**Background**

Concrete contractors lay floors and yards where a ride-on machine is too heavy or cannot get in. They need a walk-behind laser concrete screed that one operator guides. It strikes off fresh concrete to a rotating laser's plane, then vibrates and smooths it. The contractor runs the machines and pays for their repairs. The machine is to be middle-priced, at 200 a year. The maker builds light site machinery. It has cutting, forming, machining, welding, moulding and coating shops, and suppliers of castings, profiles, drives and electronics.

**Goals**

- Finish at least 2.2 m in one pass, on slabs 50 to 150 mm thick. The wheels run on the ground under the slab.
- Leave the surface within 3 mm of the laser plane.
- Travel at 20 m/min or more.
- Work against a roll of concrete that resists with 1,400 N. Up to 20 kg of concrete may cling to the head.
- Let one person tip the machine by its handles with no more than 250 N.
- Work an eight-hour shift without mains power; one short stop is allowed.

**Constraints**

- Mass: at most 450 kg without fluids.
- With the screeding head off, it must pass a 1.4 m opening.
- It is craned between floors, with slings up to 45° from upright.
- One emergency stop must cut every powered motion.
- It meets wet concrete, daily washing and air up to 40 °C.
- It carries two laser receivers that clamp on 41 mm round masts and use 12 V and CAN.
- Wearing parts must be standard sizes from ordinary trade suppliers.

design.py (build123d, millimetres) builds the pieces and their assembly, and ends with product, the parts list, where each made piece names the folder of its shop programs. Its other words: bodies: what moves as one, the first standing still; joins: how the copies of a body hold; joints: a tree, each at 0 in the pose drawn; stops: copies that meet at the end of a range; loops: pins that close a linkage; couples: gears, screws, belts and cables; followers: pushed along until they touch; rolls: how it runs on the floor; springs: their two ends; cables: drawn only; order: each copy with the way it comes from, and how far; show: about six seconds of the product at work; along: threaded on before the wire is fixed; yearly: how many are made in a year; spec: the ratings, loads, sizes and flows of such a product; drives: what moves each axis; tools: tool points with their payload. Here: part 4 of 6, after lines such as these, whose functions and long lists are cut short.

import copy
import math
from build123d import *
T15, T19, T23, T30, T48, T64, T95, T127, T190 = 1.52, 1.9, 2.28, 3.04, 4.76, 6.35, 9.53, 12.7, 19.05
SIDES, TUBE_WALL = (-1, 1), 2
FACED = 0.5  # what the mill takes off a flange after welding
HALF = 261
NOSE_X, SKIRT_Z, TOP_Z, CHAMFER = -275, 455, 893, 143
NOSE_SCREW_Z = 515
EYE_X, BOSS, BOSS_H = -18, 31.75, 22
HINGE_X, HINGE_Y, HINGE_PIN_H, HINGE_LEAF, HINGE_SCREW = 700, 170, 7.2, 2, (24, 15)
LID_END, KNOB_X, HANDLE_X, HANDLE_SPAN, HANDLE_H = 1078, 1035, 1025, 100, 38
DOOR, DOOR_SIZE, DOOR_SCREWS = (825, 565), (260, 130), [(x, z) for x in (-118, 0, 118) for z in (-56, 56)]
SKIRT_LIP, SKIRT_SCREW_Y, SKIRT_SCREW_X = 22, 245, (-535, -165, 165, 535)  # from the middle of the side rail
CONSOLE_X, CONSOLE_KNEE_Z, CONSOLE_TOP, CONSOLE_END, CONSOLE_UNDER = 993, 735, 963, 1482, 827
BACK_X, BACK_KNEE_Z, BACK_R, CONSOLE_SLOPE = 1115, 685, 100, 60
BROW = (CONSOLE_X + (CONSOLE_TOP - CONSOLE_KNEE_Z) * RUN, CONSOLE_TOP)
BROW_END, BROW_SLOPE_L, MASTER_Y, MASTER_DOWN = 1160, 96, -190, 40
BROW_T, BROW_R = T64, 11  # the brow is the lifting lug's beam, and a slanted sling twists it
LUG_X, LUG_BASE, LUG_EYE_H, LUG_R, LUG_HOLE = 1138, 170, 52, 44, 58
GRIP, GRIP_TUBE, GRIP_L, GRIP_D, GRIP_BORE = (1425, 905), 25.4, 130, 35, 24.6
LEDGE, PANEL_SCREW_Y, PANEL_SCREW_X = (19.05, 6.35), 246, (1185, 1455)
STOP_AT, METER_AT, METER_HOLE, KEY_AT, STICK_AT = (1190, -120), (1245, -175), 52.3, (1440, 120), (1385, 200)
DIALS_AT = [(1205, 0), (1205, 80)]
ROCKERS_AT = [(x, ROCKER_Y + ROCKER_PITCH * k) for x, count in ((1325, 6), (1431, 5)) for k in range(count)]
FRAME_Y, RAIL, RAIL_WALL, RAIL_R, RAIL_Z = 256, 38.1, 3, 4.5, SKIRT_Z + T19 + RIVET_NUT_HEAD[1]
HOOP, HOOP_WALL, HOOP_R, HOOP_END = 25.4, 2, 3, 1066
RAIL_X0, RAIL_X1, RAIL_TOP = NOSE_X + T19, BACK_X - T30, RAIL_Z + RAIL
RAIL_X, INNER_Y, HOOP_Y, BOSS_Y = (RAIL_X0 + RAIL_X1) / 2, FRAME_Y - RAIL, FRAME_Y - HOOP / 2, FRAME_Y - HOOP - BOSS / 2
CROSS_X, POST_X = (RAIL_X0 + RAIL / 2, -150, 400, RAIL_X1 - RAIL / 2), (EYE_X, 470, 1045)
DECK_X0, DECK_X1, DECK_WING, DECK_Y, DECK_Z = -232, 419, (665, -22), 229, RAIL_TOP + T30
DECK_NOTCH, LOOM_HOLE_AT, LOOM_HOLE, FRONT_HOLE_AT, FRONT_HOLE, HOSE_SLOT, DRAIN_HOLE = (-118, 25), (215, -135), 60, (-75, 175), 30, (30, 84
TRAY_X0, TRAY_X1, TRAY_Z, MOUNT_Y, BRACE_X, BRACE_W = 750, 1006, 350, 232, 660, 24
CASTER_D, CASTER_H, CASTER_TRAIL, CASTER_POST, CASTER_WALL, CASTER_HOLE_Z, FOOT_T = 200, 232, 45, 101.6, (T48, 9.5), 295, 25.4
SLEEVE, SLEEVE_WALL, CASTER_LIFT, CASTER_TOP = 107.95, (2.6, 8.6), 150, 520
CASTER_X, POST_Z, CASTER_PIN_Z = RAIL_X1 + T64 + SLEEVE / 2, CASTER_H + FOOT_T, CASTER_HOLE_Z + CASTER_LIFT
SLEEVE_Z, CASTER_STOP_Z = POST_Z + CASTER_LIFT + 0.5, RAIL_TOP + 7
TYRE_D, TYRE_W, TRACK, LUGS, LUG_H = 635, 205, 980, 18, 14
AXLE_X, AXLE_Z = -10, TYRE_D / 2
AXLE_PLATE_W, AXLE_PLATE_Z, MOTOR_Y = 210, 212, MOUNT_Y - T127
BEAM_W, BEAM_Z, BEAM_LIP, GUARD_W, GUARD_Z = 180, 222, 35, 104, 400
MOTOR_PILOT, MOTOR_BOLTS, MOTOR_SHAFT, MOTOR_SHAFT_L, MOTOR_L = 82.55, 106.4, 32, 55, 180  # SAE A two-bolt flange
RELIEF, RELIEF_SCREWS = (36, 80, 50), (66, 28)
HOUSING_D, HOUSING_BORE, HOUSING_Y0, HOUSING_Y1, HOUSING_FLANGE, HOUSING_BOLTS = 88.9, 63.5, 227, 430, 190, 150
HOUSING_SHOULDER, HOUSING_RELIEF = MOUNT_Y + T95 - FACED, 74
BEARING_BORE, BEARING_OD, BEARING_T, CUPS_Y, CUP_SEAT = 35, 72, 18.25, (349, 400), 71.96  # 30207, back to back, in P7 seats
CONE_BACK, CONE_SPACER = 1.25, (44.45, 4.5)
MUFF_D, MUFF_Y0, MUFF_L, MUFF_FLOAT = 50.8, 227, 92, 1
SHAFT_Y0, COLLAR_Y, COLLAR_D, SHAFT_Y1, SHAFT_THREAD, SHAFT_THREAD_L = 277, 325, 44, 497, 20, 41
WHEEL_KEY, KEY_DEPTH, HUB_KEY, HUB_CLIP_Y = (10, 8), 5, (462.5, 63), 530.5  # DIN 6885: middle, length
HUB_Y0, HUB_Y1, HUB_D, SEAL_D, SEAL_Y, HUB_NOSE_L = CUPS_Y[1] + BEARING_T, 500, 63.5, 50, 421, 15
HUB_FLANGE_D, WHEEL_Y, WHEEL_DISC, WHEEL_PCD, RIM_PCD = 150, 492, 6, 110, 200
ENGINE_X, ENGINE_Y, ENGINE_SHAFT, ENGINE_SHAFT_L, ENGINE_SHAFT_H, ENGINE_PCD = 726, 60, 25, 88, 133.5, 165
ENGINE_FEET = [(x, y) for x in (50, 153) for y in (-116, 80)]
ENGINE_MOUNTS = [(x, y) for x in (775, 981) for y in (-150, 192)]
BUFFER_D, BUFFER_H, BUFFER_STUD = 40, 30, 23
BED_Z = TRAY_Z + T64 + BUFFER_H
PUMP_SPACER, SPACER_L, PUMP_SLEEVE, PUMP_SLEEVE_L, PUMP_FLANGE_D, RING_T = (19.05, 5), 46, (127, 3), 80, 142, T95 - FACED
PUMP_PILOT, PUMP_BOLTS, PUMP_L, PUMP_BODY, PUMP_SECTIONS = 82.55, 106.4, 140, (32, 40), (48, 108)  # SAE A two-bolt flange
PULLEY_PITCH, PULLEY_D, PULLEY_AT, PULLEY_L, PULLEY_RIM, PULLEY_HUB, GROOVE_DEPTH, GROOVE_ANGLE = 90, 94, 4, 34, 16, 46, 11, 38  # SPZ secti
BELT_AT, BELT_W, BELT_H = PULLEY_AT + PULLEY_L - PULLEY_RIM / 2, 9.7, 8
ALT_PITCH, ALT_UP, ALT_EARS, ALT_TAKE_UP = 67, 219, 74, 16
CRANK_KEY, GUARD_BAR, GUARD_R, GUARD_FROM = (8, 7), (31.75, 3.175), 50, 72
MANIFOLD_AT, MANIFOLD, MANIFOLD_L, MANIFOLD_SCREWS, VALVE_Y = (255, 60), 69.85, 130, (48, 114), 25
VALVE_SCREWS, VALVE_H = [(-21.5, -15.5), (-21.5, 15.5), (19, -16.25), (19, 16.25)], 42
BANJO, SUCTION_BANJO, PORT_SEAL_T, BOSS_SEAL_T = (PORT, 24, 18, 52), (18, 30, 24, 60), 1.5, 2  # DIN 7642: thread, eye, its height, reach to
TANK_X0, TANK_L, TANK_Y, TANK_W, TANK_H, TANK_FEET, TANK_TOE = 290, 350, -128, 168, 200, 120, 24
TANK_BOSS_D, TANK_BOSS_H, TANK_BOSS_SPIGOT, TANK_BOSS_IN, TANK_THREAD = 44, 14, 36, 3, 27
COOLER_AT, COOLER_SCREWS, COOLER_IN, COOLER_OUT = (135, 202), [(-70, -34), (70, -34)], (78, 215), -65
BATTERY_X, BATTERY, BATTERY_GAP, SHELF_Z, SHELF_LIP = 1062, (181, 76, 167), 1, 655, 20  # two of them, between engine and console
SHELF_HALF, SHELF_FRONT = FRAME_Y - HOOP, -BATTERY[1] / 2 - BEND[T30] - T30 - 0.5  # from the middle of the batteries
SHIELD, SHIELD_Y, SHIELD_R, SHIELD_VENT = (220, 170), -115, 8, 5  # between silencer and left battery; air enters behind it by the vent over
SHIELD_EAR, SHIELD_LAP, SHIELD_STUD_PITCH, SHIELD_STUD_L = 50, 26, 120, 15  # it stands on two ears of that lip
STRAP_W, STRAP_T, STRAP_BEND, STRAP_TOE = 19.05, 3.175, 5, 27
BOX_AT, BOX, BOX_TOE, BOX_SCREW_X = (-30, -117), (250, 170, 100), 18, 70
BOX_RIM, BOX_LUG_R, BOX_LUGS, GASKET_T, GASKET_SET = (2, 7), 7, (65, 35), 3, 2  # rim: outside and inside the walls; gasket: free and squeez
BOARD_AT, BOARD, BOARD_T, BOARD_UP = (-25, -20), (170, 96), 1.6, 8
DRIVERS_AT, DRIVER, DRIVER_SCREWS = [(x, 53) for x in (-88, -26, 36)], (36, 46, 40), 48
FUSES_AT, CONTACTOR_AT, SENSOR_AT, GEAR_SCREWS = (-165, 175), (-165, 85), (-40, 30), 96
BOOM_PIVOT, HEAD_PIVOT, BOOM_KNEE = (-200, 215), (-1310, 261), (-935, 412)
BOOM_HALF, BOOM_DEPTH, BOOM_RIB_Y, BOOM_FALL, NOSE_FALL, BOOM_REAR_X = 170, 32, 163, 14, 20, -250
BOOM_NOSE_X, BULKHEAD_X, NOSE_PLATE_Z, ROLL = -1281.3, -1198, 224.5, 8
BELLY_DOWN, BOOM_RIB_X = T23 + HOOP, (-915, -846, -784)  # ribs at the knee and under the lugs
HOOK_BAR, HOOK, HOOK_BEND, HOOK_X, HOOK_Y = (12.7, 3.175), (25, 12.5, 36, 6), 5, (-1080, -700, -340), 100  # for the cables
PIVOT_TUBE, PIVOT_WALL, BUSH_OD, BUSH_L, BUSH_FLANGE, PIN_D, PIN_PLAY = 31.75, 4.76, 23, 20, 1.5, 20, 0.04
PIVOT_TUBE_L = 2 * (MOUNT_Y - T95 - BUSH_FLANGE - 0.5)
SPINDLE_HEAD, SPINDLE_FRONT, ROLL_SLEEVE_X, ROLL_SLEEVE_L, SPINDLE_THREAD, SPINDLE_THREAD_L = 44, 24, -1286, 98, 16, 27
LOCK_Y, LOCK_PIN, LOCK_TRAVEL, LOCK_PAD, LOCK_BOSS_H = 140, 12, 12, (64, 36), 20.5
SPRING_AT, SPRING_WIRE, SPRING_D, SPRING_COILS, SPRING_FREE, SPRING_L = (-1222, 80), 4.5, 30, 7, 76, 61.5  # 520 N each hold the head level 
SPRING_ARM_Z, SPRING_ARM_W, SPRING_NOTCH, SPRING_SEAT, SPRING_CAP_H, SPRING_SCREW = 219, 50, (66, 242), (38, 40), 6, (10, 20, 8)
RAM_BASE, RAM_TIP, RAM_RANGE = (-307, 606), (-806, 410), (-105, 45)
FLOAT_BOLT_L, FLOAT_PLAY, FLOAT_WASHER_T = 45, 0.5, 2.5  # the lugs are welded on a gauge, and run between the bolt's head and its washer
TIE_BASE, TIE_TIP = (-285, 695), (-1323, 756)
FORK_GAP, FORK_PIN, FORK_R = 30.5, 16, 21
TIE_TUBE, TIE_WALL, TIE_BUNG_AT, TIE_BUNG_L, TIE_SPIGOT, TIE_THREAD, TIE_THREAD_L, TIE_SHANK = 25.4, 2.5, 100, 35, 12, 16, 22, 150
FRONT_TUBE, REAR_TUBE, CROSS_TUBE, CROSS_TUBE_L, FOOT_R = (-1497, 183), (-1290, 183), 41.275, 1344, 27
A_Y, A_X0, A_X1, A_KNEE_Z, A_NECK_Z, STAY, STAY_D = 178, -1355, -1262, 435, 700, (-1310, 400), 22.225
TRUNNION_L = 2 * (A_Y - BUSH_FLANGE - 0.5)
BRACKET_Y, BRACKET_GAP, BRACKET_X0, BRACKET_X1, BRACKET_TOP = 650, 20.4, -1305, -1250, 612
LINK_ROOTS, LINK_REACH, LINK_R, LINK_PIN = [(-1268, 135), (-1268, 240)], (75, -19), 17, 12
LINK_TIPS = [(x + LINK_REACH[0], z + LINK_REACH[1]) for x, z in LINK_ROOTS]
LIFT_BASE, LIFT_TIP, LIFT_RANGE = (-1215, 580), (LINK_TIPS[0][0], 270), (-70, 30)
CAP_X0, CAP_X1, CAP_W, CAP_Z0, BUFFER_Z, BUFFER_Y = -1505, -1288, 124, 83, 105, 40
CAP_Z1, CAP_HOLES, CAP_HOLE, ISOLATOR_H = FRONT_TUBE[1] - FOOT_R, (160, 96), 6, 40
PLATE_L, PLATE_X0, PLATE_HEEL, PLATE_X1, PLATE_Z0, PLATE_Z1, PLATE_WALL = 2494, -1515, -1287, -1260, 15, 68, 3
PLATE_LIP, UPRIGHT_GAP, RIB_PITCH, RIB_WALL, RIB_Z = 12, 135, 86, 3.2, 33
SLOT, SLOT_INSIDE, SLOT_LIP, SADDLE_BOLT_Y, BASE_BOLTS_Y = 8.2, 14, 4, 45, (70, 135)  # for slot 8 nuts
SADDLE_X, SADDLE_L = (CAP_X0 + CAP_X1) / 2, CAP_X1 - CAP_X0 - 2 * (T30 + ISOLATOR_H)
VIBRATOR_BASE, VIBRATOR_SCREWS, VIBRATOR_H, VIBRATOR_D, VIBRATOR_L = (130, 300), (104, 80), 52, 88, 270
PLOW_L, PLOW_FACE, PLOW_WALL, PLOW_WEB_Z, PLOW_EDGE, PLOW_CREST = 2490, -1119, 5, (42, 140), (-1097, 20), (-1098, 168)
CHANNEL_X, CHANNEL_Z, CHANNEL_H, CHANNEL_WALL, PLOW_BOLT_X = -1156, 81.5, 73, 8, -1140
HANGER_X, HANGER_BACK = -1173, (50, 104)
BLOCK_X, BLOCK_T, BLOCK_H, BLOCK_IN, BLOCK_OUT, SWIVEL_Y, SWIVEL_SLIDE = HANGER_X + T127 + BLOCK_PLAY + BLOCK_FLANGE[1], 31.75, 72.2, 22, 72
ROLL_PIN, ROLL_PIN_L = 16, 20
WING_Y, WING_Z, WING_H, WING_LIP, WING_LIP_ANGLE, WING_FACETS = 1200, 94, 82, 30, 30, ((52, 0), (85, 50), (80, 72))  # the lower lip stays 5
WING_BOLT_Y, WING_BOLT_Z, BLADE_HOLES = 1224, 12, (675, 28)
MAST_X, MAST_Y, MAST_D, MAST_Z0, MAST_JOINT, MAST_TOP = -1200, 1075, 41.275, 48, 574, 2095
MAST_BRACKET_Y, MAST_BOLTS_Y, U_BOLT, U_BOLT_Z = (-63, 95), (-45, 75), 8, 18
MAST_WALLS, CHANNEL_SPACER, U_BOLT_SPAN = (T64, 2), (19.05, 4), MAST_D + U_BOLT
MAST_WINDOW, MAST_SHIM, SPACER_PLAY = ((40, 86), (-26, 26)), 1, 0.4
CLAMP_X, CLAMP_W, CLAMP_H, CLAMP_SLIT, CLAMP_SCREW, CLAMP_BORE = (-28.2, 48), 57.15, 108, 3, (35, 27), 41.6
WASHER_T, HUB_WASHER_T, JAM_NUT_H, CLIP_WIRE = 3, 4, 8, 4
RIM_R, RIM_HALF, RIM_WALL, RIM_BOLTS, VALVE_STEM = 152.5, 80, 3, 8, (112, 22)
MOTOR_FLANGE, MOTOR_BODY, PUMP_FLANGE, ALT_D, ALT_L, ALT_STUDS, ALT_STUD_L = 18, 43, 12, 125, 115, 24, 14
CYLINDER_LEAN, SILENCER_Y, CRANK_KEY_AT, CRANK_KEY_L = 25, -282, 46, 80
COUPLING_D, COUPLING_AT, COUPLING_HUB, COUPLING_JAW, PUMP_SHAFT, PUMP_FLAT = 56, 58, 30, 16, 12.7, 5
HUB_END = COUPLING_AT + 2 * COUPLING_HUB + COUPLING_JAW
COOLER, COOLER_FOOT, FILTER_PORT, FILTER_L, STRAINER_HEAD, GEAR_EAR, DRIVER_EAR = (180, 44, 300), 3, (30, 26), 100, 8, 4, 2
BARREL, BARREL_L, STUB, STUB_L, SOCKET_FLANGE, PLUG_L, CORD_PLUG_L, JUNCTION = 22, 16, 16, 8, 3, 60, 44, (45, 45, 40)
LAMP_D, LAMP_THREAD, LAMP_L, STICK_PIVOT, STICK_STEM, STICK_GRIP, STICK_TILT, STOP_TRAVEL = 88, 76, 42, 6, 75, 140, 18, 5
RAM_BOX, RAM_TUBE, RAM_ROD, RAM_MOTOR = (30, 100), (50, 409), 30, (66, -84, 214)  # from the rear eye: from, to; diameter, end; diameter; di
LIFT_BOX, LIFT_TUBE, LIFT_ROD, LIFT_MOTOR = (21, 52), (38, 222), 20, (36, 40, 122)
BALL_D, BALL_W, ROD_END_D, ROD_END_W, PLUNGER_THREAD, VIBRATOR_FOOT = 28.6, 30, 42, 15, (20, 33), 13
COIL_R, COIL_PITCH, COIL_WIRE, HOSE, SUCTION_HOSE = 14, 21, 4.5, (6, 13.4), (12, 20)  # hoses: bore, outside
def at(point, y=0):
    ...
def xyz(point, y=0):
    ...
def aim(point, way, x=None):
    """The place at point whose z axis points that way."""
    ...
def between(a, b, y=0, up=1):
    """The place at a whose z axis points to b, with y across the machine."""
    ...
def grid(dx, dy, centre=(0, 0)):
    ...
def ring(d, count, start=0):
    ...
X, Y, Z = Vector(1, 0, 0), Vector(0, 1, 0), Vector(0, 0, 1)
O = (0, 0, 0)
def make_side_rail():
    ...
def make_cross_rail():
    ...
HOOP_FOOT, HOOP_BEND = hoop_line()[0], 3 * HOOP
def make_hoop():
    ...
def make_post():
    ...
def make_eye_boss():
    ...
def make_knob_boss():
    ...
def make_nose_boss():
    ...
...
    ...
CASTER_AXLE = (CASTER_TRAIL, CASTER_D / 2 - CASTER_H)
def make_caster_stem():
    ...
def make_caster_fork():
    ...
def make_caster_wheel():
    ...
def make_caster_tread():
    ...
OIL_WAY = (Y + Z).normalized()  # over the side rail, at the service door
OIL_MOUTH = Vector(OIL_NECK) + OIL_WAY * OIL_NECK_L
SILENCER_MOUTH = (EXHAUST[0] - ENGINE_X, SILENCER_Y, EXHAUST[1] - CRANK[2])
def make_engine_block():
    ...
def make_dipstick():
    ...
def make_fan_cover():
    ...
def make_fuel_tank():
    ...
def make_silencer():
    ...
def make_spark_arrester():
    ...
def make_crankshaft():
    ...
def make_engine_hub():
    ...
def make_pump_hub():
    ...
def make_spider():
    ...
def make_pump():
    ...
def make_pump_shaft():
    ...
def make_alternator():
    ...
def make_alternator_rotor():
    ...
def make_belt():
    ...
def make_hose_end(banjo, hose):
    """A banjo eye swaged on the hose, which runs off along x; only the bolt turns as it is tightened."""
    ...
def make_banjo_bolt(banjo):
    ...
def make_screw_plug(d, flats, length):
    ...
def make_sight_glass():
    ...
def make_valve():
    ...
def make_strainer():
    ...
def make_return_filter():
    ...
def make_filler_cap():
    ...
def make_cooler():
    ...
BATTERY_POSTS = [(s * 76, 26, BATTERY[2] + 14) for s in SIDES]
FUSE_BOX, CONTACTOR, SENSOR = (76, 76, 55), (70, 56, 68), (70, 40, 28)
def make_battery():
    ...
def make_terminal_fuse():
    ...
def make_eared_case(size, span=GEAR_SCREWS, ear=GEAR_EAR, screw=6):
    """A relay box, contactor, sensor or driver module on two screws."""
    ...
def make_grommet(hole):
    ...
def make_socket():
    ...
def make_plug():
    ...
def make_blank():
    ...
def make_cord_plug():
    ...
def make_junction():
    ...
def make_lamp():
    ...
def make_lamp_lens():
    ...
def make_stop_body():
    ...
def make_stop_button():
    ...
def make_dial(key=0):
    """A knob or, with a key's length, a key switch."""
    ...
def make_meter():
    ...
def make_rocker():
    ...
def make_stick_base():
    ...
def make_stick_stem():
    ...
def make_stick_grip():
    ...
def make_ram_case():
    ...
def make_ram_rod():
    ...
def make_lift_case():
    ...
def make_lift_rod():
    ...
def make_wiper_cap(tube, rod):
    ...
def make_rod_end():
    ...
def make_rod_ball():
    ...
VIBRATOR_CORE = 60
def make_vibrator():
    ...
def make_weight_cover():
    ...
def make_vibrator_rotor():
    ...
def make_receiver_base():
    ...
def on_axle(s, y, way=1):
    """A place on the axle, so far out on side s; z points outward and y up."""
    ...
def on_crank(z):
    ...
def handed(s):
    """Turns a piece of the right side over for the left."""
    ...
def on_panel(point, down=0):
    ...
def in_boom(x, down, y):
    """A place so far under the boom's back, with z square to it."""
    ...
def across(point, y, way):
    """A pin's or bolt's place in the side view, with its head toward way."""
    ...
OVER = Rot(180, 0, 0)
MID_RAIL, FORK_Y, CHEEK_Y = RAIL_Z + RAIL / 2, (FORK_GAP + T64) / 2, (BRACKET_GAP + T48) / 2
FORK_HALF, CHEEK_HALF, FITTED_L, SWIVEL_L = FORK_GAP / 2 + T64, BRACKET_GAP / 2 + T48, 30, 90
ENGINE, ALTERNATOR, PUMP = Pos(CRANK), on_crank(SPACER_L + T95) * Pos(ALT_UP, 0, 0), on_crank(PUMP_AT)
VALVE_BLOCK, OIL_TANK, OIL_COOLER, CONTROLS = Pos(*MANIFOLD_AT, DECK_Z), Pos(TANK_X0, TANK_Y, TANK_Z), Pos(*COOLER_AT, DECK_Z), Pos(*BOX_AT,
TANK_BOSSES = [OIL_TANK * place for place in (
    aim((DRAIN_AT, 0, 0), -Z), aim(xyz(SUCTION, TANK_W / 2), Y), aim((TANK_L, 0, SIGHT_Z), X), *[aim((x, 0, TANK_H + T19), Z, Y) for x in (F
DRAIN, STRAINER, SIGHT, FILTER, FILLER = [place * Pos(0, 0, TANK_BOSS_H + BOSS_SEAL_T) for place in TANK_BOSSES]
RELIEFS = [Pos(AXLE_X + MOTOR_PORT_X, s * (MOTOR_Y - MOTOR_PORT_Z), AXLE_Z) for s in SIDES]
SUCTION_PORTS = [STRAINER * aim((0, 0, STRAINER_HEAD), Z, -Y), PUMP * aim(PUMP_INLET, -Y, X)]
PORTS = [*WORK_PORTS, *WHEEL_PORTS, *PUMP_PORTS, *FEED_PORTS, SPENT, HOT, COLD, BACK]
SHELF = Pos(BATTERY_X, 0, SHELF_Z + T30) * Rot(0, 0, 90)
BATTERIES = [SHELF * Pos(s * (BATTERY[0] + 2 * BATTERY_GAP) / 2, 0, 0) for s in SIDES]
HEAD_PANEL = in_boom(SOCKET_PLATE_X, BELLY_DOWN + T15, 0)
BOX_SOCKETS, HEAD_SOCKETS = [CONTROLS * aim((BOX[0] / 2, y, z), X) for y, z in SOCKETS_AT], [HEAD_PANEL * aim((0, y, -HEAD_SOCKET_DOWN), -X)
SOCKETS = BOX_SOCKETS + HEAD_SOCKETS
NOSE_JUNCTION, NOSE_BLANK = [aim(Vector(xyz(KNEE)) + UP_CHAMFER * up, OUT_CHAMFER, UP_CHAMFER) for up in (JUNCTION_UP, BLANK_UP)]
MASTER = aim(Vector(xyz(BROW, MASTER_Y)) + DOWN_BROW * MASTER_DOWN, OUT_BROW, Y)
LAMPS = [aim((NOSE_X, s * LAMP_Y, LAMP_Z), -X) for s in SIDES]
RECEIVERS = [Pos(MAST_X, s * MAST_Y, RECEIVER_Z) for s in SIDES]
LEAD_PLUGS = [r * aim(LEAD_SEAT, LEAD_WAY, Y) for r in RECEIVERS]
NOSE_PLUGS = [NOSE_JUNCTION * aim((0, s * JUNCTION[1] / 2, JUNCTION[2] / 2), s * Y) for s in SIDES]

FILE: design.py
ENGINE_BUFFERS = [Pos(x, y, TRAY_Z + T64) for x, y in ENGINE_MOUNTS]
ISOLATORS = [aim((SADDLE_X + i * (SADDLE_L / 2 + ISOLATOR_H), s * BRACKET_Y + j * BUFFER_Y, BUFFER_Z), -i * X) for i in SIDES for s in SIDES for j in SIDES]
SADDLE_PLACES = [Pos(*p, RIB_Z) for s in SIDES for p in shifted((SADDLE_X, s * BRACKET_Y), SADDLE_BOLTS)]
BASE_PLACES = [Pos(*p, RIB_Z) for p in shifted((SADDLE_X, 0), BASE_BOLTS)]
CASTER, RAM, TIE = Pos(CASTER_X, 0, CASTER_H), between(RAM_BASE, RAM_TIP), between(TIE_BASE, TIE_TIP)
TIE_ENDS = [TIE, TIE * Pos(0, 0, TIE_L) * OVER]
TIE_TUBE_AT = (TIE_L - TIE_TUBE_L) / 2
TIE_BUNGS = [end * Pos(0, 0, TIE_TUBE_AT - TIE_BUNG_L) for end in TIE_ENDS]
LIFTS = [between(LIFT_BASE, LIFT_TIP, s * BRACKET_Y, -1) for s in SIDES]
LIFT_PINS = [(s, point) for s in SIDES for point in (*LINK_ROOTS, LIFT_BASE, *LINK_TIPS, LIFT_TIP)]
RAM_BOLT, FLOAT_BOLT, FORK_PINS = across(RAM_BASE, -FORK_HALF, -1), across(RAM_TIP, -FLOAT_BOLT_L / 2, -1), [across(point, -FORK_HALF, -1) for point in (TIE_BASE, TIE_TIP)]
CASTER_PIN, CASTER_STOP = across((CASTER_X, CASTER_PIN_Z), SLEEVE / 2, 1), across((CASTER_X, CASTER_STOP_Z), CASTER_POST / 2, 1)
SKIRT_NUTS = [aim((RAIL_X + x, s * SKIRT_SCREW_Y, RAIL_Z), -Z) for s in SIDES for x in SKIRT_SCREW_X]
DOOR_PLACES, HINGE_PLACES = [across(p, FRAME_Y + T19, 1) for p in shifted(DOOR, DOOR_SCREWS)], [Pos(*p, TOP_Z) for p in HINGE_SCREWS]
HOUSING_PLACES = [on_axle(s, HOUSING_SHOULDER) * Pos(p) for s in SIDES for p in grid(HOUSING_BOLTS, HOUSING_BOLTS)]
PIN_ENDS = [across(point, s * half, s) for point, half in ((BOOM_PIVOT, MOUNT_Y), (HEAD_PIVOT, A_Y + T64)) for s in SIDES]
SPINDLE = aim(xyz(HEAD_PIVOT), X, Y)
BUSHES = [across(point, s * length / 2, s) for point, length in ((BOOM_PIVOT, PIVOT_TUBE_L), (HEAD_PIVOT, TRUNNION_L)) for s in SIDES]
BUSHES += [aim((ROLL_SLEEVE_X + (s > 0) * ROLL_SLEEVE_L, 0, HEAD_PIVOT[1]), s * X) for s in SIDES]
PLUNGER = aim((BOOM_NOSE_X + T127 + LOCK_BOSS_H, -LOCK_Y, HEAD_PIVOT[1]), X, Y)
SPRING_FEET = [Pos(SPRING_AT[0], s * SPRING_AT[1], SPRING_ARM_Z + T64) for s in SIDES]
SHAKER = Pos(SADDLE_X, 0, RIB_Z + T127 + VIBRATOR_H)
CHANNEL_HALF, MAST_BRACKET_Z = CHANNEL_H / 2 + CHANNEL_WALL, CHANNEL_Z - MAST_SHIM / 2
MAST_BOLTS = [Pos(PLOW_BOLT_X, s * (MAST_Y + y), CHANNEL_Z) for s in SIDES for y in MAST_BOLTS_Y]
SWIVELS = [Pos(PLOW_BOLT_X, s * (BRACKET_Y + SWIVEL_Y), CHANNEL_Z + CHANNEL_HALF) for s in SIDES]
WING_BOLTS = [aim((PLOW_FACE + T30, s * WING_BOLT_Y, WING_Z + j * WING_BOLT_Z), X) for s in SIDES for j in SIDES]
CLAMP_SCREWS = [across((MAST_X + CLAMP_SCREW[0], MAST_JOINT + j * CLAMP_SCREW[1]), s * MAST_Y + CLAMP_W / 2, 1) for s in SIDES for j in SIDES]
DECK_SCREWS = [Pos(*p, DECK_Z + t) for points, t in ((TANK_SCREWS, T48), (shifted(COOLER_AT, COOLER_SCREWS), COOLER_FOOT), (GEAR_SCREWS_AT, GEAR_EAR), (shifted(BOX_AT, BOX_SCREWS), T15)) for p in points]
STRAP_PLACES = [SHELF * Pos(p) for p in STRAP_SCREWS]
SHIELD_PLACES = [aim((BATTERY_X + SHELF_FRONT + T30, y, SHELF_Z + z), -X) for y, z in SHIELD_STUDS]


def behind(place, grip):
    """The place of the nut or washer at the far side of what a bolt grips."""
    return place * Pos(0, 0, -grip) * OVER


def each(piece, places):
    return [place * piece for place in places]


def raised(places, *heights):
    return [place * Pos(0, 0, z) for place in places for z in heights]


if __name__ == "__main__":
    m8_nut, m10_nut, panel_nut = make_lock_nut(8), make_lock_nut(10), make_thin_nut(BARREL, 27, 5)
    assembly = Compound(children=[
        *each(make_side_rail(), [Pos(RAIL_X, s * (FRAME_Y - RAIL / 2), MID_RAIL) * Rot(0, 0, 90 - 90 * s) for s in SIDES]),  # Side rail
        *each(make_rivet_nut(), SKIRT_NUTS),  # Rivet nut
        *each(make_cross_rail(), [aim((x, -INNER_Y, MID_RAIL), Y) for x in CROSS_X]),  # Cross rail
        *each(make_hoop(), [at(HOOP_FOOT, s * HOOP_Y) for s in SIDES]),  # Hoop
        *each(make_post(), [Pos(x, s * HOOP_Y, RAIL_TOP) for x in POST_X for s in SIDES]),  # Post
        *each(make_eye_boss(), [Pos(EYE_X, s * BOSS_Y, TOP_Z - T19) for s in SIDES]),  # Eye boss
        *each(make_knob_boss(), [Pos(KNOB_X, s * BOSS_Y, TOP_Z - T19) for s in SIDES]),  # Knob boss
        *each(make_nose_boss(), [aim((RAIL_X0, s * BOSS_Y, NOSE_SCREW_Z), -X) for s in SIDES]),  # Nose boss
        Pos(0, 0, RAIL_TOP) * make_deck(),  # Deck-1
        *each(make_clinch_nut(6), [Pos(*p, RAIL_TOP) * OVER for p in DECK_NUTS]),  # Deck nut
        *each(make_tower_plate(), [at(RAM_BASE, s * FORK_Y) for s in SIDES]),  # Tower plate
        *each(make_boom_leg(), [at(BOOM_PIVOT, s * (MOUNT_Y - T95 / 2)) for s in SIDES]),  # Boom leg
        *each(make_axle_plate(), [on_axle(s, MOTOR_Y) for s in SIDES]),  # Axle plate
        Pos(AXLE_X, 0, BEAM_Z) * make_axle_beam(),  # Axle beam-1
        Pos(TRAY_X0, 0, TRAY_Z) * make_tray(),  # Tray-1
        *each(make_tray_brace(), [Pos(TRAY_X0, s * (MOUNT_Y - T64 / 2), RAIL_Z) for s in SIDES]),  # Tray brace
        Pos(RAIL_X1, 0, MID_RAIL) * make_sleeve_pad(),  # Sleeve pad-1
        Pos(CASTER_X, 0, SLEEVE_Z) * make_caster_sleeve(),  # Caster sleeve-1
        *each(make_console_side(), [Pos(CONSOLE_X, s * (FRAME_Y + T30 / 2), SKIRT_Z) for s in SIDES]),  # Console side
        Pos(BACK_X, 0, RAIL_Z) * make_console_back(),  # Console back-1
        Pos(BATTERY_X, 0, SHELF_Z) * make_battery_shelf(),  # Battery shelf-1
        *each(make_clinch_nut(6), [behind(place, T30) for place in STRAP_PLACES]),  # Shelf nut
        *each(make_clinch_stud(6, SHIELD_STUD_L), SHIELD_PLACES),  # Shield stud
        Pos(BATTERY_X + SHELF_FRONT - T30, SHIELD_Y, SHELF_Z + SHIELD_UP) * make_heat_shield(),  # Heat shield-1
        *each(make_flange_nut(6), raised(SHIELD_PLACES, 2 * T30)),  # Shield nut
        at(BROW) * make_console_brow(),  # Console brow-1
        Pos(LUG_X, 0, CONSOLE_TOP) * make_lifting_lug(),  # Lifting lug-1
        *each(make_panel_ledge(), [on_panel((sum(PANEL_SCREW_X) / 2, s * (FRAME_Y - LEDGE[0] / 2)), T23) * Rot(0, 0, 90 - 90 * s) for s in SIDES]),  # Panel ledge
        *each(make_panel_bar(), [on_panel((x - s * LEDGE[1] / 2, 0), T23) for s, x in zip(SIDES, PANEL_X)]),  # Panel bar
        across(GRIP, -HALF - GRIP_L, 1) * make_grip_tube(),  # Grip tube-1
        *each(make_grip(), [across(GRIP, s * HALF, s) for s in SIDES]),  # Grip

        CASTER * Pos(0, 0, FOOT_T) * make_caster_post(),  # Caster post-1
        CASTER * make_caster_foot(),  # Caster foot-1
        CASTER * make_caster_stem(),  # Caster stem-1
        CASTER * make_caster_fork(),  # Caster fork-1
        CASTER * across(CASTER_AXLE, 0, 1) * make_caster_wheel(),  # Caster wheel-1
        CASTER * across(CASTER_AXLE, 0, 1) * make_caster_tread(),  # Caster tread-1
        CASTER_STOP * make_cap_screw(8, 16),  # Caster stop-1
        behind(CASTER_STOP, CASTER_WALL[0]) * m8_nut,  # Caster nut-1
        CASTER_PIN * make_ball_lock_pin(),  # Caster pin-1
        CASTER_PIN * make_pin_handle(),  # Pin handle-1

        *each(make_wheel_motor(), [on_axle(s, MOTOR_Y) * Rot(0, 0, 90 - 90 * s) for s in SIDES]),  # Wheel motor
        *each(make_motor_shaft(), [on_axle(s, MOTOR_Y) for s in SIDES]),  # Motor shaft
        *each(make_cap_screw(12, 30), [on_axle(s, MOTOR_Y - MOTOR_FLANGE, -1) * Pos(p) for s in SIDES for p in ring(MOTOR_BOLTS, 2, 90)]),  # Motor screw
        *each(make_relief_block(), RELIEFS),  # Relief block
        *each(make_cap_screw(8, 45), [place * aim((RELIEF[0], y, z), X) for place in RELIEFS for y, z in grid(*RELIEF_SCREWS)]),  # Relief screw
        *each(make_muff(), [on_axle(s, MUFF_Y0) for s in SIDES]),  # Muff
        *each(make_bearing_housing(), [on_axle(s, HOUSING_Y0) for s in SIDES]),  # Bearing housing
        *each(make_housing_flange(), [on_axle(s, MOUNT_Y) for s in SIDES]),  # Housing flange
        *each(make_washer(13, 29, WASHER_T), HOUSING_PLACES),  # Housing washer
        *each(make_hex_bolt(12, 25), [place * Pos(0, 0, WASHER_T) for place in HOUSING_PLACES]),  # Housing bolt
        *each(make_bearing_cup(), [on_axle(s, y, way) for s in SIDES for y, way in zip(CUPS_Y, SIDES)]),  # Bearing cup
        *each(make_bearing_cone(), [on_axle(s, y, way) for s in SIDES for y, way in zip(CUPS_Y, SIDES)]),  # Bearing cone
        *each(make_cone_spacer(), [on_axle(s, CUPS_Y[0] - CONE_BACK) for s in SIDES]),  # Cone spacer
        *each(make_shaft_seal(), [on_axle(s, SEAL_Y + 8, -1) for s in SIDES]),  # Shaft seal
        *each(make_wheel_shaft(), [on_axle(s, SHAFT_Y0) for s in SIDES]),  # Wheel shaft
        *each(make_key(*WHEEL_KEY, HUB_KEY[1]), [on_axle(s, HUB_KEY[0]) * Pos(BEARING_BORE / 2 - KEY_DEPTH, 0, 0) for s in SIDES]),  # Hub key
        *each(make_hub_boss(), [on_axle(s, HUB_Y0) for s in SIDES]),  # Hub boss
        *each(make_hub_flange(), [on_axle(s, WHEEL_Y - T127 + FACED) for s in SIDES]),  # Hub flange
        *each(make_washer(22, 60, HUB_WASHER_T), [on_axle(s, HUB_Y1) for s in SIDES]),  # Hub washer
        *each(make_lock_nut(SHAFT_THREAD), [on_axle(s, HUB_Y1 + HUB_WASHER_T) for s in SIDES]),  # Hub nut
        *each(make_r_clip(SHAFT_THREAD), [on_axle(s, HUB_CLIP_Y) for s in SIDES]),  # Hub clip
        *each(make_rim(), [on_axle(s, TRACK / 2) for s in SIDES]),  # Rim
        *each(make_tyre(), [on_axle(s, TRACK / 2) for s in SIDES]),  # Tyre
        *each(make_hex_bolt(8, 16), [on_axle(s, WHEEL_Y + WHEEL_DISC) * Pos(p) for s in SIDES for p in ring(RIM_PCD, RIM_BOLTS, 10)]),  # Rim bolt
        *each(make_hex_bolt(12, 20), [on_axle(s, WHEEL_Y + WHEEL_DISC) * Pos(p) for s in SIDES for p in ring(WHEEL_PCD, 4, 45)]),  # Wheel bolt

        *each(make_mount_stud(), ENGINE_BUFFERS),  # Mount stud
        *each(make_mount_rubber(BUFFER_H), ENGINE_BUFFERS),  # Mount rubber
        *each(make_mount_socket(BUFFER_H), ENGINE_BUFFERS),  # Mount socket
        *each(m8_nut, [behind(place, T64) for place in ENGINE_BUFFERS]),  # Mount nut
        *each(make_hex_bolt(8, 20), [place * Pos(0, 0, BUFFER_H + T127) for place in ENGINE_BUFFERS]),  # Bed bolt
        Pos(ENGINE_X, ENGINE_Y, BED_Z) * make_engine_plate(),  # Engine plate-1
        ENGINE * make_engine_block(),  # Engine block-1
        ENGINE * aim(OIL_MOUTH, OIL_WAY) * make_dipstick(),  # Dipstick-1
        ENGINE * make_fan_cover(),  # Fan cover-1

        ENGINE * make_fuel_tank(),  # Fuel tank-1
        ENGINE * make_silencer(),  # Silencer-1
        ENGINE * aim(SILENCER_MOUTH, -Y) * make_spark_arrester(),  # Spark arrester-1
        *each(make_hex_bolt(10, 25), [aim((ENGINE_X + x, ENGINE_Y + y, BED_Z), -Z) for x, y in ENGINE_FEET]),  # Engine bolt
        on_crank(0) * make_crankshaft(),  # Crankshaft-1
        on_crank(CRANK_KEY_AT) * Pos(ENGINE_SHAFT / 2 - 4, 0, 0) * make_key(*CRANK_KEY, CRANK_KEY_L),  # Crank key-1
        on_crank(PULLEY_AT) * make_pulley(),  # Pulley-1
        on_crank(COUPLING_AT) * make_engine_hub(),  # Engine hub-1
        on_crank(COUPLING_AT + COUPLING_HUB) * make_spider(),  # Spider-1
        on_crank(HUB_END) * OVER * make_pump_hub(),  # Pump hub-1
        *each(make_set_screw(), [on_crank(z) * aim((0, way * (d / 2 + 10), 0), way * Y) for z, d, way in (
            (PULLEY_AT + PULLEY_SCREW_Z, ENGINE_SHAFT, 1), (COUPLING_AT + COUPLING_HUB / 2, ENGINE_SHAFT, 1), (HUB_END - COUPLING_HUB / 2, PUMP_SHAFT, -1))]),  # Set screw
        on_crank(0) * make_pump_ring(),  # Pump ring-1
        *each(make_pump_spacer(), [on_crank(RING_T) * Pos(p) for p in ring(ENGINE_PCD, 4, 45)]),  # Pump spacer
        on_crank(SPACER_L) * make_pump_plate(),  # Pump plate-1
        on_crank(SPACER_L - GUARD_BAR[0] / 2) * make_belt_guard(),  # Belt guard-1
        on_crank(SPACER_L + T95) * make_pump_sleeve(),  # Pump sleeve-1
        on_crank(SPACER_L + T95 + PUMP_SLEEVE_L) * make_pump_flange(),  # Pump flange-1
        *each(make_cap_screw(8, 70), [on_crank(SPACER_L + T95) * Pos(p) for p in ring(ENGINE_PCD, 4, 45)]),  # Bracket screw
        PUMP * make_pump(),  # Pump-1
        PUMP * make_pump_shaft(),  # Pump shaft-1
        *each(make_cap_screw(10, 25), [PUMP * Pos(*p, PUMP_FLANGE) for p in ring(PUMP_BOLTS, 2)]),  # Pump screw
        ALTERNATOR * make_alternator(),  # Alternator-1
        ALTERNATOR * make_alternator_rotor(),  # Alternator rotor-1
        *each(make_hex_bolt(8, 20), [behind(ALTERNATOR * Pos(0, s * ALT_EARS, 0), T95) for s in SIDES]),  # Alternator bolt
        on_crank(BELT_AT) * make_belt(),  # Belt-1

        VALVE_BLOCK * make_manifold(),  # Manifold-1
        *each(make_cap_screw(6, 80), [VALVE_BLOCK * Pos(*p, MANIFOLD) for p in grid(*MANIFOLD_SCREWS)]),  # Manifold screw
        *each(make_valve(), [VALVE_BLOCK * seat for seat in VALVE_SEATS]),  # Valve
        *each(make_cap_screw(5, 50), [VALVE_BLOCK * seat * Pos(*p, VALVE_H) for seat in VALVE_SEATS for p in VALVE_SCREWS]),  # Valve screw
        *each(make_washer(14.7, 22, PORT_SEAL_T), raised(PORTS, 0, PORT_SEAL_T + BANJO[2])),  # Port seal
        *each(make_hose_end(BANJO, HOSE), raised(PORTS, PORT_SEAL_T)),  # Hose end
        *each(make_banjo_bolt(BANJO), raised(PORTS, 2 * PORT_SEAL_T + BANJO[2])),  # Banjo bolt
        *each(make_washer(18.7, 26, PORT_SEAL_T), raised(SUCTION_PORTS, 0, PORT_SEAL_T + SUCTION_BANJO[2])),  # Suction seal
        *each(make_hose_end(SUCTION_BANJO, SUCTION_HOSE), raised(SUCTION_PORTS, PORT_SEAL_T)),  # Suction end
        *each(make_banjo_bolt(SUCTION_BANJO), raised(SUCTION_PORTS, 2 * PORT_SEAL_T + SUCTION_BANJO[2])),  # Suction bolt
        OIL_TANK * make_tank_wrap(),  # Tank wrap-1
        OIL_TANK * Pos(0, (T19 - TANK_W) / 2, 0) * make_tank_wall(),  # Tank wall-1
        OIL_TANK * Pos(0, (TANK_W - T19) / 2, 0) * make_tank_side(),  # Tank side-1
        OIL_TANK * Pos(0, 0, TANK_H) * make_tank_top(),  # Tank top-1
        *each(make_tank_foot(), [OIL_TANK * Pos(TANK_L / 2, s * TANK_FEET / 2, -T48) for s in SIDES]),  # Tank foot
        *each(make_tank_boss(), TANK_BOSSES),  # Tank boss
        *each(make_washer(27.3, 35, BOSS_SEAL_T), raised(TANK_BOSSES, TANK_BOSS_H)),  # Boss seal
        DRAIN * make_screw_plug(TANK_THREAD, 36, 14),  # Drain plug-1
        SIGHT * make_sight_glass(),  # Sight glass-1
        STRAINER * make_strainer(),  # Strainer-1
        FILTER * make_return_filter(),  # Return filter-1
        FILLER * make_filler_cap(),  # Filler cap-1
        OIL_COOLER * make_cooler(),  # Oil cooler-1
        *each(make_battery(), BATTERIES),  # Battery
        *each(make_terminal_fuse(), [place * Pos(BATTERY_POSTS[1]) for place in BATTERIES]),  # Terminal fuse
        SHELF * make_battery_strap(),  # Battery strap-1
        Pos(*FUSES_AT, DECK_Z) * make_eared_case(FUSE_BOX),  # Fuse box-1
        Pos(*CONTACTOR_AT, DECK_Z) * make_eared_case(CONTACTOR),  # Contactor-1
        Pos(*SENSOR_AT, DECK_Z) * make_eared_case(SENSOR),  # Tilt sensor-1
        *each(make_hex_bolt(6, 12), DECK_SCREWS + [place * Pos(0, 0, STRAP_T) for place in STRAP_PLACES]),  # Deck screw
        Pos(*LOOM_HOLE_AT, RAIL_TOP) * make_grommet(LOOM_HOLE),  # Loom grommet-1
        Pos(*FRONT_HOLE_AT, RAIL_TOP) * make_grommet(FRONT_HOLE),  # Front grommet-1
        CONTROLS * make_control_box(),  # Control box-1
        *each(make_box_side(), [CONTROLS * Pos(0, s * (BOX[1] - T15) / 2, 0) for s in SIDES]),  # Box side
        CONTROLS * Pos(0, 0, BOX_WALL_H) * make_box_rim(),  # Box rim-1
        CONTROLS * Pos(0, 0, BOX[2]) * make_box_gasket(),  # Box gasket-1
        CONTROLS * Pos(0, 0, BOX[2] + GASKET_SET) * make_box_cover(),  # Box cover-1
        *each(make_button_screw(4, 10), [CONTROLS * Pos(*p, BOX[2] + GASKET_SET + T19) for p in COVER_SCREWS]),  # Cover screw
        *each(make_washer(3, 4.2, BOARD_UP), [CONTROLS * Pos(p) for p in BOARD_POSTS + DRIVER_POSTS]),  # Standoff
        CONTROLS * Pos(*BOARD_AT, BOARD_UP) * make_control_board(),  # Control board-1
        *each(make_eared_case(DRIVER, DRIVER_SCREWS, DRIVER_EAR, 3), [CONTROLS * Pos(*p, BOARD_UP) for p in DRIVERS_AT]),  # Bridge driver
        *each(make_pan_screw(), [CONTROLS * Pos(*p, BOARD_UP + t) for points, t in ((BOARD_POSTS, BOARD_T), (DRIVER_POSTS, DRIVER_EAR)) for p in points]),  # Board screw
        *each(make_socket(), SOCKETS),  # Socket
        *each(panel_nut, [behind(place, t) for places, t in ((BOX_SOCKETS, T15), (HEAD_SOCKETS, T30)) for place in places]),  # Socket nut
        *each(make_plug(), raised(SOCKETS, SOCKET_FLANGE)),  # Plug
        *each(make_cord_plug(), NOSE_PLUGS + LEAD_PLUGS),  # Cord plug

        Pos(NOSE_X, 0, TOP_Z) * make_hood(),  # Hood-1
        Pos(HINGE_X, 0, TOP_Z) * make_lid(),  # Lid-1
        Pos(0, -FRAME_Y - T19, SKIRT_Z) * make_left_panel(),  # Left panel-1
        Pos(0, FRAME_Y + T19, SKIRT_Z) * make_right_panel(),  # Right panel-1
        across(DOOR, FRAME_Y + T19, 1) * make_service_door(),  # Service door-1
        *each(make_clinch_nut(4), [behind(place, T19) for place in DOOR_PLACES]),  # Door nut
        *each(make_button_screw(4, 8), [place * Pos(0, 0, T19) for place in DOOR_PLACES]),  # Door screw
        *each(make_button_screw(6, 20), [place * Pos(0, 0, RAIL_Z - SKIRT_Z) for place in SKIRT_NUTS]),  # Skirt screw
        *each(make_button_screw(6, 10), [aim((NOSE_X, s * BOSS_Y, NOSE_SCREW_Z), -X) for s in SIDES]),  # Nose screw
        *each(make_eye_bolt(), [Pos(EYE_X, s * BOSS_Y, TOP_Z) for s in SIDES]),  # Eye bolt
        *each(make_fixed_leaf(), [Pos(HINGE_X, s * HINGE_Y, TOP_Z) for s in SIDES]),  # Fixed leaf
        *each(make_moving_leaf(), [Pos(HINGE_X, s * HINGE_Y, TOP_Z) for s in SIDES]),  # Moving leaf
        *each(make_clinch_nut(4), [behind(place, T19) for place in HINGE_PLACES]),  # Hinge nut
        *each(make_button_screw(4, 8), [place * Pos(0, 0, HINGE_LEAF) for place in HINGE_PLACES]),  # Hinge screw
        Pos(HANDLE_X, 0, TOP_Z) * make_lid_handle(),  # Lid handle-1
        *each(make_button_screw(5, 10), [aim((HANDLE_X, s * HANDLE_SPAN / 2, TOP_Z - T19), -Z) for s in SIDES]),  # Handle screw
        *each(make_star_knob(), [Pos(KNOB_X, s * BOSS_Y, TOP_Z) for s in SIDES]),  # Star knob
        *each(make_lamp(), LAMPS),  # Lamp
        *each(make_lamp_lens(), LAMPS),  # Lamp lens
        *each(make_washer(LAMP_THREAD, LAMP_D, 8), [behind(place, T19) for place in LAMPS]),  # Lamp ring
        NOSE_JUNCTION * make_junction(),  # Junction-1
        NOSE_BLANK * make_blank(),  # Blanking plug-1
        *each(panel_nut, [behind(place, T19) for place in (NOSE_JUNCTION, NOSE_BLANK)]),  # Junction nut

        on_panel((BROW_END, 0)) * make_switch_panel(),  # Switch panel-1
        *each(make_button_screw(5, 10), [on_panel(p) for p in PANEL_SCREWS]),  # Panel screw
        *each(make_rocker(), [on_panel(p) for p in ROCKERS_AT]),  # Rocker
        *each(make_dial(), [on_panel(p) for p in DIALS_AT]),  # Dial
        on_panel(KEY_AT) * make_dial(42),  # Key switch-1
        MASTER * make_dial(26),  # Master switch-1
        on_panel(STOP_AT) * make_stop_body(),  # Stop switch-1
        on_panel(STOP_AT) * make_stop_button(),  # Stop button-1
        on_panel(STICK_AT) * make_stick_base(),  # Joystick base-1
        on_panel(STICK_AT) * make_stick_stem(),  # Joystick stem-1
        on_panel(STICK_AT) * make_stick_grip(),  # Joystick grip-1
        *each(panel_nut, [behind(on_panel(p), T23) for p in (*DIALS_AT, KEY_AT, STOP_AT, STICK_AT)] + [behind(MASTER, BROW_T)]),  # Switch nut
        on_panel(METER_AT) * make_meter(),  # Meter-1
        behind(on_panel(METER_AT), T23) * make_washer(52, 62, 8),  # Meter ring-1

        at(BOOM_PIVOT) * make_boom_back(),  # Boom back-1
        at(BOOM_PIVOT) * make_boom_belly(),  # Boom belly-1
        *each(make_boom_side(), [at(BOOM_PIVOT, s * BOOM_RIB_Y) for s in SIDES]),  # Boom side
        *each(make_boom_rib(), [in_boom(x, T23 + HOOP / 2, T64 / 2 - BOOM_RIB_Y) * aim(O, Y) for x in BOOM_RIB_X]),  # Boom rib
        *each(make_cable_hook(), [in_boom(x, BELLY_DOWN + T15, s * HOOK_Y) * Rot(0, 0, 90 + 90 * s) for s in SIDES for x in HOOK_X]),  # Cable hook
        HEAD_PANEL * make_socket_plate(),  # Socket plate-1
        *each(make_boom_lug(), [at(RAM_TIP, s * (FLOAT_BOLT_L - FLOAT_PLAY - T64) / 2) for s in SIDES]),  # Boom lug
        Pos(BOOM_NOSE_X, 0, HEAD_PIVOT[1]) * make_nose_plate(),  # Nose plate-1
        PLUNGER * make_lock_boss(),  # Lock boss-1
        Pos(BULKHEAD_X, 0, HEAD_PIVOT[1]) * make_bulkhead(),  # Bulkhead-1
        across(BOOM_PIVOT, -PIVOT_TUBE_L / 2, 1) * make_pivot_tube(),  # Pivot tube-1
        aim((ROLL_SLEEVE_X, 0, HEAD_PIVOT[1]), X) * make_roll_sleeve(),  # Roll sleeve-1
        *each(make_flanged_bush(), BUSHES),  # Pivot bush
        across(BOOM_PIVOT, 0, 1) * make_boom_pin(),  # Boom pin-1
        across(HEAD_PIVOT, 0, 1) * make_head_pin(),  # Head pin-1
        *each(make_washer(21, 37, WASHER_T), PIN_ENDS),  # Pin washer
        *each(make_r_clip(PIN_D), [place * Pos(0, 0, CLIP_OFF) for place in PIN_ENDS]),  # Pin clip
        SPINDLE * make_roll_spindle(),  # Roll spindle-1
        across(HEAD_PIVOT, -TRUNNION_L / 2, 1) * make_trunnion(),  # Trunnion-1
        *each(make_lock_pad(), [SPINDLE * Pos(s * LOCK_Y, 0, PIVOT_TUBE / 2) for s in SIDES]),  # Lock pad
        *each(make_spring_arm(), raised(SPRING_FEET, -T64)),  # Spring arm
        *each(make_roll_spring(), SPRING_FEET),  # Roll spring
        *each(make_spring_cap(), SPRING_FEET),  # Spring cap
        *each(make_shoulder_screw(*SPRING_SCREW), [behind(place, T64) for place in SPRING_FEET]),  # Spring screw
        *each(make_spring_seat(), [Pos(BULKHEAD_X - SPRING_AT[0], 0, SPRING_L + SPRING_CAP_H) * place for place in SPRING_FEET]),  # Spring seat
        SPINDLE * Pos(0, 0, SPINDLE_WASHER) * make_washer(17, 30, WASHER_T),  # Spindle washer-1
        SPINDLE * Pos(0, 0, SPINDLE_WASHER + WASHER_T) * make_lock_nut(SPINDLE_THREAD),  # Spindle nut-1
        PLUNGER * make_plunger_body(),  # Plunger body-1
        PLUNGER * make_plunger_pin(),  # Plunger pin-1
        RAM * make_ram_case(),  # Boom actuator-1
        RAM * make_wiper_cap(RAM_TUBE, RAM_ROD),  # Boom wiper-1
        RAM * make_ram_rod(),  # Boom rod-1
        RAM_BOLT * make_fitted_bolt(2 * FORK_HALF, FORK_PIN, 12),  # Actuator bolt-1
        FLOAT_BOLT * make_fitted_bolt(FLOAT_BOLT_L, FORK_PIN, 12, 20),  # Float bolt-1
        behind(FLOAT_BOLT, FLOAT_BOLT_L) * make_washer(13, 24, FLOAT_WASHER_T),  # Float washer-1
        *each(make_lock_nut(12), [behind(RAM_BOLT, 2 * FORK_HALF), behind(FLOAT_BOLT, FLOAT_BOLT_L + FLOAT_WASHER_T)]),  # Actuator nut
        *each(make_clevis_pin(FORK_PIN, 60, 2 * FORK_HALF), FORK_PINS),  # Fork pin
        *each(make_washer(17, 30, WASHER_T), [behind(place, 2 * FORK_HALF) for place in FORK_PINS]),  # Fork washer
        *each(make_r_clip(FORK_PIN), [place * Pos(0, 0, -2 * FORK_HALF - CLIP_OFF) * handed(-1) for place in FORK_PINS]),  # Fork clip
        TIE * Pos(0, 0, TIE_TUBE_AT) * make_tie_tube(),  # Tie tube-1
        TIE_BUNGS[0] * make_tie_bung(),  # Tie bung-1
        TIE_BUNGS[0] * Pos(0, 0, -JAM_NUT_H) * make_thin_nut(TIE_THREAD, 24, JAM_NUT_H),  # Jam nut-1
        TIE_ENDS[0] * make_rod_end(),  # Rod end-1
        across(TIE_BASE, 0, 1) * make_rod_ball(),  # Rod ball-1
        TIE_BUNGS[1] * make_lh_bung(),  # LH bung-1
        TIE_BUNGS[1] * Pos(0, 0, -JAM_NUT_H) * make_thin_nut(TIE_THREAD, 24, JAM_NUT_H),  # LH jam nut-1
        TIE_ENDS[1] * make_rod_end(),  # LH rod end-1
        across(TIE_TIP, 0, 1) * make_rod_ball(),  # LH rod ball-1

        at(HEAD_PIVOT) * make_left_a_plate(),  # Left A plate-1
        at(HEAD_PIVOT) * make_right_a_plate(),  # Right A plate-1
        across(STAY, -STAY_L / 2, 1) * make_stay(),  # Stay-1
        *each(make_cross_tube(), [across(point, -CROSS_TUBE_L / 2, 1) for point in (FRONT_TUBE, REAR_TUBE)]),  # Cross tube
        *each(make_lift_bracket(), [at(REAR_TUBE, s * BRACKET_Y + j * CHEEK_Y) for s in SIDES for j in SIDES]),  # Lift bracket
        *each(make_mount_cap(), [Pos(SADDLE_X, s * BRACKET_Y, BUFFER_Z) for s in SIDES]),  # Mount cap
        *each(make_mount_stud(), ISOLATORS),  # Isolator stud
        *each(make_mount_rubber(ISOLATOR_H), ISOLATORS),  # Isolator rubber
        *each(make_mount_socket(ISOLATOR_H), ISOLATORS),  # Isolator socket
        *each(m8_nut, [behind(place, T30) for place in ISOLATORS]),  # Isolator nut
        *each(make_hex_bolt(8, 12), raised(ISOLATORS, ISOLATOR_H + T48)),  # Cap bolt
        Pos(SADDLE_X, 0, PLATE_Z0) * make_plate(),  # Plate-1
        *each(make_plate_end(), [Pos(SADDLE_X, s * (PLATE_L + T30) / 2, PLATE_Z0) for s in SIDES]),  # Plate end
        *each(make_saddle(), [Pos(SADDLE_X, s * BRACKET_Y, BUFFER_Z) for s in SIDES]),  # Saddle
        Pos(SADDLE_X, 0, RIB_Z) * make_vibrator_base(),  # Vibrator base-1
        *each(make_slot_nut(), raised(SADDLE_PLACES + BASE_PLACES, -SLOT_LIP)),  # Slot nut
        *each(make_hex_bolt(8, 16), raised(SADDLE_PLACES, T48)),  # Saddle bolt
        *each(make_hex_bolt(8, 25), raised(BASE_PLACES, T127)),  # Base bolt
        SHAKER * make_vibrator(),  # Vibrator-1
        SHAKER * make_vibrator_rotor(),  # Vibrator rotor-1
        *each(make_weight_cover(), [SHAKER * aim((0, s * VIBRATOR_CORE, 0), s * Y) for s in SIDES]),  # Weight cover

        *each(make_cap_screw(8, 25), [SHAKER * Pos(*p, VIBRATOR_FOOT - VIBRATOR_H) for p in grid(*VIBRATOR_SCREWS)]),  # Vibrator screw

        *each(make_link(), [between(root, tip, s * BRACKET_Y) for s in SIDES for root, tip in zip(LINK_ROOTS, LINK_TIPS)]),  # Link
        *each(make_washer(LINK_PIN, LINK_BUSH, 20), [across(point, s * BRACKET_Y - 10, 1) for s in SIDES for ends in zip(LINK_ROOTS, LINK_TIPS) for point in ends]),  # Link bush
        *each(make_fitted_bolt(FITTED_L), [across(point, s * (BRACKET_Y + CHEEK_HALF), s) for s, point in LIFT_PINS]),  # Link bolt
        *each(m10_nut, [behind(across(point, s * (BRACKET_Y + CHEEK_HALF), s), FITTED_L) for s, point in LIFT_PINS]),  # Link nut
        *each(make_lift_case(), LIFTS),  # Plow actuator
        *each(make_wiper_cap(LIFT_TUBE, LIFT_ROD), LIFTS),  # Plow wiper
        *each(make_lift_rod(), LIFTS),  # Plow rod
        *each(make_hanger_cheek(), [at(LIFT_TIP, s * BRACKET_Y + j * CHEEK_Y) for s in SIDES for j in SIDES]),  # Hanger cheek
        *each(make_hanger_back(), [Pos(HANGER_X, s * BRACKET_Y, CHANNEL_Z) for s in SIDES]),  # Hanger back
        Pos(BLOCK_X, -BRACKET_Y, CHANNEL_Z) * handed(-1) * make_swivel_block(),  # Swivel block-1
        Pos(BLOCK_X, BRACKET_Y, CHANNEL_Z) * make_sliding_block(),  # Sliding block-1
        *each(make_block_bush(), [aim((BLOCK_X + (i > 0) * ROLL_SEAT, s * BRACKET_Y, CHANNEL_Z), i * X) for s in SIDES for i in SIDES]),  # Block bush
        *each(make_shoulder_screw(ROLL_PIN, ROLL_PIN_L, 12), [aim((HANGER_X + T127 + ROLL_PIN_L, s * BRACKET_Y, CHANNEL_Z), X) for s in SIDES]),  # Shoulder screw
        *each(make_fitted_bolt(SWIVEL_L), SWIVELS),  # Swivel bolt
        *each(m10_nut, [behind(place, SWIVEL_L) for place in SWIVELS]),  # Swivel nut
        Pos(PLOW_FACE, 0, CHANNEL_Z) * make_plow(),  # Plow-1
        *each(make_wing(), [Pos(PLOW_FACE, s * WING_Y, WING_Z) * handed(s) for s in SIDES]),  # Wing
        *each(make_hex_bolt(8, 20), WING_BOLTS),  # Wing bolt
        *each(m8_nut, [behind(place, T30 + PLOW_WALL) for place in WING_BOLTS]),  # Wing nut
        *each(make_mast_bracket(), [Pos(MAST_WEB_X, s * MAST_Y, MAST_BRACKET_Z) * handed(s) for s in SIDES]),  # Mast bracket
        *each(make_channel_spacer(), [place * Pos(0, 0, -CHANNEL_H / 2) for place in MAST_BOLTS]),  # Channel spacer
        *each(make_washer(10, 16, MAST_SHIM), [behind(place, CHANNEL_HALF) for place in MAST_BOLTS]),  # Mast shim
        *each(make_hex_bolt(10, 120), [behind(place, CHANNEL_HALF + MAST_SHIM + T48) for place in MAST_BOLTS]),  # Mast bolt
        *each(m10_nut, [place * Pos(0, 0, CHANNEL_HALF + T48) for place in MAST_BOLTS]),  # Mast nut
        *each(make_u_bolt(), [Pos(MAST_X, s * MAST_Y, MAST_BRACKET_Z + j * U_BOLT_Z) for s in SIDES for j in SIDES]),  # U-bolt
        *each(m8_nut, [aim((MAST_WEB_X + T48, y, z), X) for s in SIDES for y, z in grid(U_BOLT_SPAN, 2 * U_BOLT_Z, (s * MAST_Y, MAST_BRACKET_Z))]),  # U-bolt nut
        *each(make_lower_mast(), [Pos(MAST_X, s * MAST_Y, MAST_Z0) for s in SIDES]),  # Lower mast
        *each(make_upper_mast(), [Pos(MAST_X, s * MAST_Y, MAST_JOINT) for s in SIDES]),  # Upper mast
        *each(make_mast_clamp(), [Pos(MAST_X, s * MAST_Y, MAST_JOINT) for s in SIDES]),  # Mast clamp
        *each(make_cap_screw(8, 55), CLAMP_SCREWS),  # Clamp screw
        *each(make_receiver_base(), RECEIVERS),  # Receiver base
